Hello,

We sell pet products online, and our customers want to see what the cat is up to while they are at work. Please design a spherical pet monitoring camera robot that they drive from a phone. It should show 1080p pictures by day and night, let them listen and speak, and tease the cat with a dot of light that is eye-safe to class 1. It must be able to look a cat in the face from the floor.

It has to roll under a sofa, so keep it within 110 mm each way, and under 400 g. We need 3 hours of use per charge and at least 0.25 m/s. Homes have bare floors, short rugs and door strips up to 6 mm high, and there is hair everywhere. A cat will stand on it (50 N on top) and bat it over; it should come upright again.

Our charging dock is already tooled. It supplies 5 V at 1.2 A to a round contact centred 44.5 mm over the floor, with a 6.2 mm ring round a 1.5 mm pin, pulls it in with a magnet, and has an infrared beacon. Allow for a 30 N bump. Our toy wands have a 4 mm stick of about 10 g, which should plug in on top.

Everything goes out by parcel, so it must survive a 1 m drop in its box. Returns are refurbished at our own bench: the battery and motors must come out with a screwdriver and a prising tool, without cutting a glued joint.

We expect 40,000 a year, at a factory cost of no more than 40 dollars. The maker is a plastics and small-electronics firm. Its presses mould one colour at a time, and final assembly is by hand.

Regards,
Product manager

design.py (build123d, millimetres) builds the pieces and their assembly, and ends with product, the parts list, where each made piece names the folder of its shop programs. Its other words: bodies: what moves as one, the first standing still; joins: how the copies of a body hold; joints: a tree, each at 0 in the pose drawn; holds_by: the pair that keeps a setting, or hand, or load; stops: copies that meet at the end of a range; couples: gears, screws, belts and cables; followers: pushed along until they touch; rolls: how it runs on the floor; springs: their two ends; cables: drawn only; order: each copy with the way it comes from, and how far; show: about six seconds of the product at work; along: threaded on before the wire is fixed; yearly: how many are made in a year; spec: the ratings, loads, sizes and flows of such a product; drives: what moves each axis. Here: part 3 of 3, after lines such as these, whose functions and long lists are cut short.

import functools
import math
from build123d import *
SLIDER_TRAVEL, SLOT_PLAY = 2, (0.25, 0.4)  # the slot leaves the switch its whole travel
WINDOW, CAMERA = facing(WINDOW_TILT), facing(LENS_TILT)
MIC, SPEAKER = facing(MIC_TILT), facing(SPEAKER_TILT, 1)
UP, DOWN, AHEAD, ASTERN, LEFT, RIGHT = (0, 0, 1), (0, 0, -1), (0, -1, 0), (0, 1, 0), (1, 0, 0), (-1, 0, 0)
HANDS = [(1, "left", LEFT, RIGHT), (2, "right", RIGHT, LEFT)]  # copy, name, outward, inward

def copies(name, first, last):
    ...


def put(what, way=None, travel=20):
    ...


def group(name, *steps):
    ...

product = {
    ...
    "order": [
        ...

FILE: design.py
        *[put(copies(f"Caster {name}", 1, 2), UP, 60) for name in ("ring", "ball", "cup", "plunger", "spring")],
        put(["Reset key-1", "Power slider-1"], UP, 60),
        group("switches", put("Switch board-1"), put(["Slide switch-1", "Slide switch lever-1"], DOWN), put(["Tact switch-1", "Tact switch button-1"], DOWN)),
        put("@switches", UP, 60), put(copies("Caster screw", 1, 4), UP, 60),
        put("Ballast plate-1", UP, 60), put("Ballast plate-2", UP, 60), put(copies("Ballast screw", 1, 4), UP, 60),
        group("microphone", put("Microphone boot-1"), put("Microphone-1", -MIC.z_dir)), put("@microphone", -MIC.z_dir, 70),
        group("speaker", put("Speaker-1"), put("Speaker gasket-1", SPEAKER.z_dir)), put("@speaker", -SPEAKER.z_dir, 70),
        group("centre contact", put("Contact pin-1"), put("Contact insulator-1", AHEAD)),
        group("contact", put("Contact sleeve-1"), put("@centre contact", ASTERN)),
        put("@contact", ASTERN), put("Dock magnet-1", AHEAD),  # the magnet goes over the soldered lead, as it bears no heat
        *[group(f"{hand} frame", put(f"Stub axle-{k}"), put(f"Frame-{k}", out, 35), put([f"Gear motor-{k}", f"Motor shaft-{k}"], inward, 35),
                put(copies("Motor screw", 2 * k - 1, 2 * k), out), put(f"Pinion-{k}", out), put(f"Cell pad-{k}", inward)) for k, hand, out, inward in HANDS],
        group("cell", put("Cell-1"), put("Cell end pad-1", AHEAD), put("Cell end pad-2", ASTERN)),
        group("chassis", put("@left frame"), put("@cell", RIGHT, 45), put("@right frame", RIGHT, 50), put("Frame screw-1", LEFT, 40), put("Frame screw-2", RIGHT, 40),
              *[step for k, _, out, _ in HANDS for step in (put(f"Light board-{k}", out), put(copies("Light board screw", 3 * k - 2, 3 * k), out))]),
        put("@chassis", UP, 60), put(copies("Shell screw", 3, 4), LEFT), put(copies("Shell screw", 7, 8), RIGHT),
        put("Drive board-1", UP, 60), put(copies("Board screw", 1, 2), UP, 60),
        group("camera", put("Camera carrier-1"), put(["Camera board-1", "Camera lens-1", "Camera glass-1"], -CAMERA.z_dir),
              put(copies("Camera screw", 1, 2), -CAMERA.z_dir), put("Sensor board-1", AHEAD), put("Sensor screw-1", AHEAD), put("Sensor shroud-1", AHEAD)),
        put("@camera", UP, 60), put(copies("Carrier screw", 1, 2), AHEAD),
        put("Receiver board-1", UP, 60), put("Receiver hood-1") | {"path": [[0, 4.5, 0], [0, 0, 40]]}, put(copies("Hood screw", 1, 2), ASTERN),
        group("main board", put("Main board-1"), put("Video processor-1", UP), put("Thermal pad-1", UP)),
        put("@main board", UP, 60), put(copies("Board screw", 3, 4), UP, 60),
        put("Heat spreader-1", UP, 60), put("Spreader screw-1", LEFT), put("Spreader screw-2", RIGHT),
        group("upper shell", put("Upper shell-1"), put(["Laser-1", "Antenna-1"], DOWN, 60), put("Rear window-1", ASTERN), put("Stopper-1", UP),
              put("Front window-1", WINDOW.z_dir), put("Lens surround-1", CAMERA.z_dir)),
        put("@upper shell", UP, 60), put(copies("Shell screw", 1, 2), LEFT), put(copies("Shell screw", 5, 6), RIGHT),
        *[step for k, hand, out, inward in HANDS for step in (
            group(f"{hand} wheel", put(f"Wheel-{k}"), put(f"Bush-{k}", inward), put(f"Ring gear-{k}", inward), put(copies("Gear screw", 4 * k - 3, 4 * k), inward),
                  put(f"Tread-{k}", inward)),
            put(f"@{hand} wheel", out), put(f"Axle washer-{k}", out), put(f"Axle screw-{k}", out), put(f"Light ring-{k}", out), put(f"Cap-{k}", out, 30))],
    ],
    "show": [
        {"move": {"power": SLIDER_TRAVEL}, "seconds": 0.4}, {"light": True, "seconds": 0.5},
        {"move": {"roll": 280}, "seconds": 1.8}, {"move": {"roll": 200}, "seconds": 0.7}, {"move": {"roll": 300}, "seconds": 0.7},  # patrols, and teases the cat
        {"move": {"roll": 0}, "seconds": 1.9},  # backs to its dock
    ],
    "spec": {"size": [97, 96, 94], "grams": 358,
             "volts": 3.7, "watts": 2.5, "run_hours": 3,
             "loads": [{"on": "Upper shell-1", "newtons": 50, "way": DOWN},  # a cat's whole weight
                       {"on": "Contact sleeve-1", "newtons": 30, "way": AHEAD}]},  # the bump of docking
}
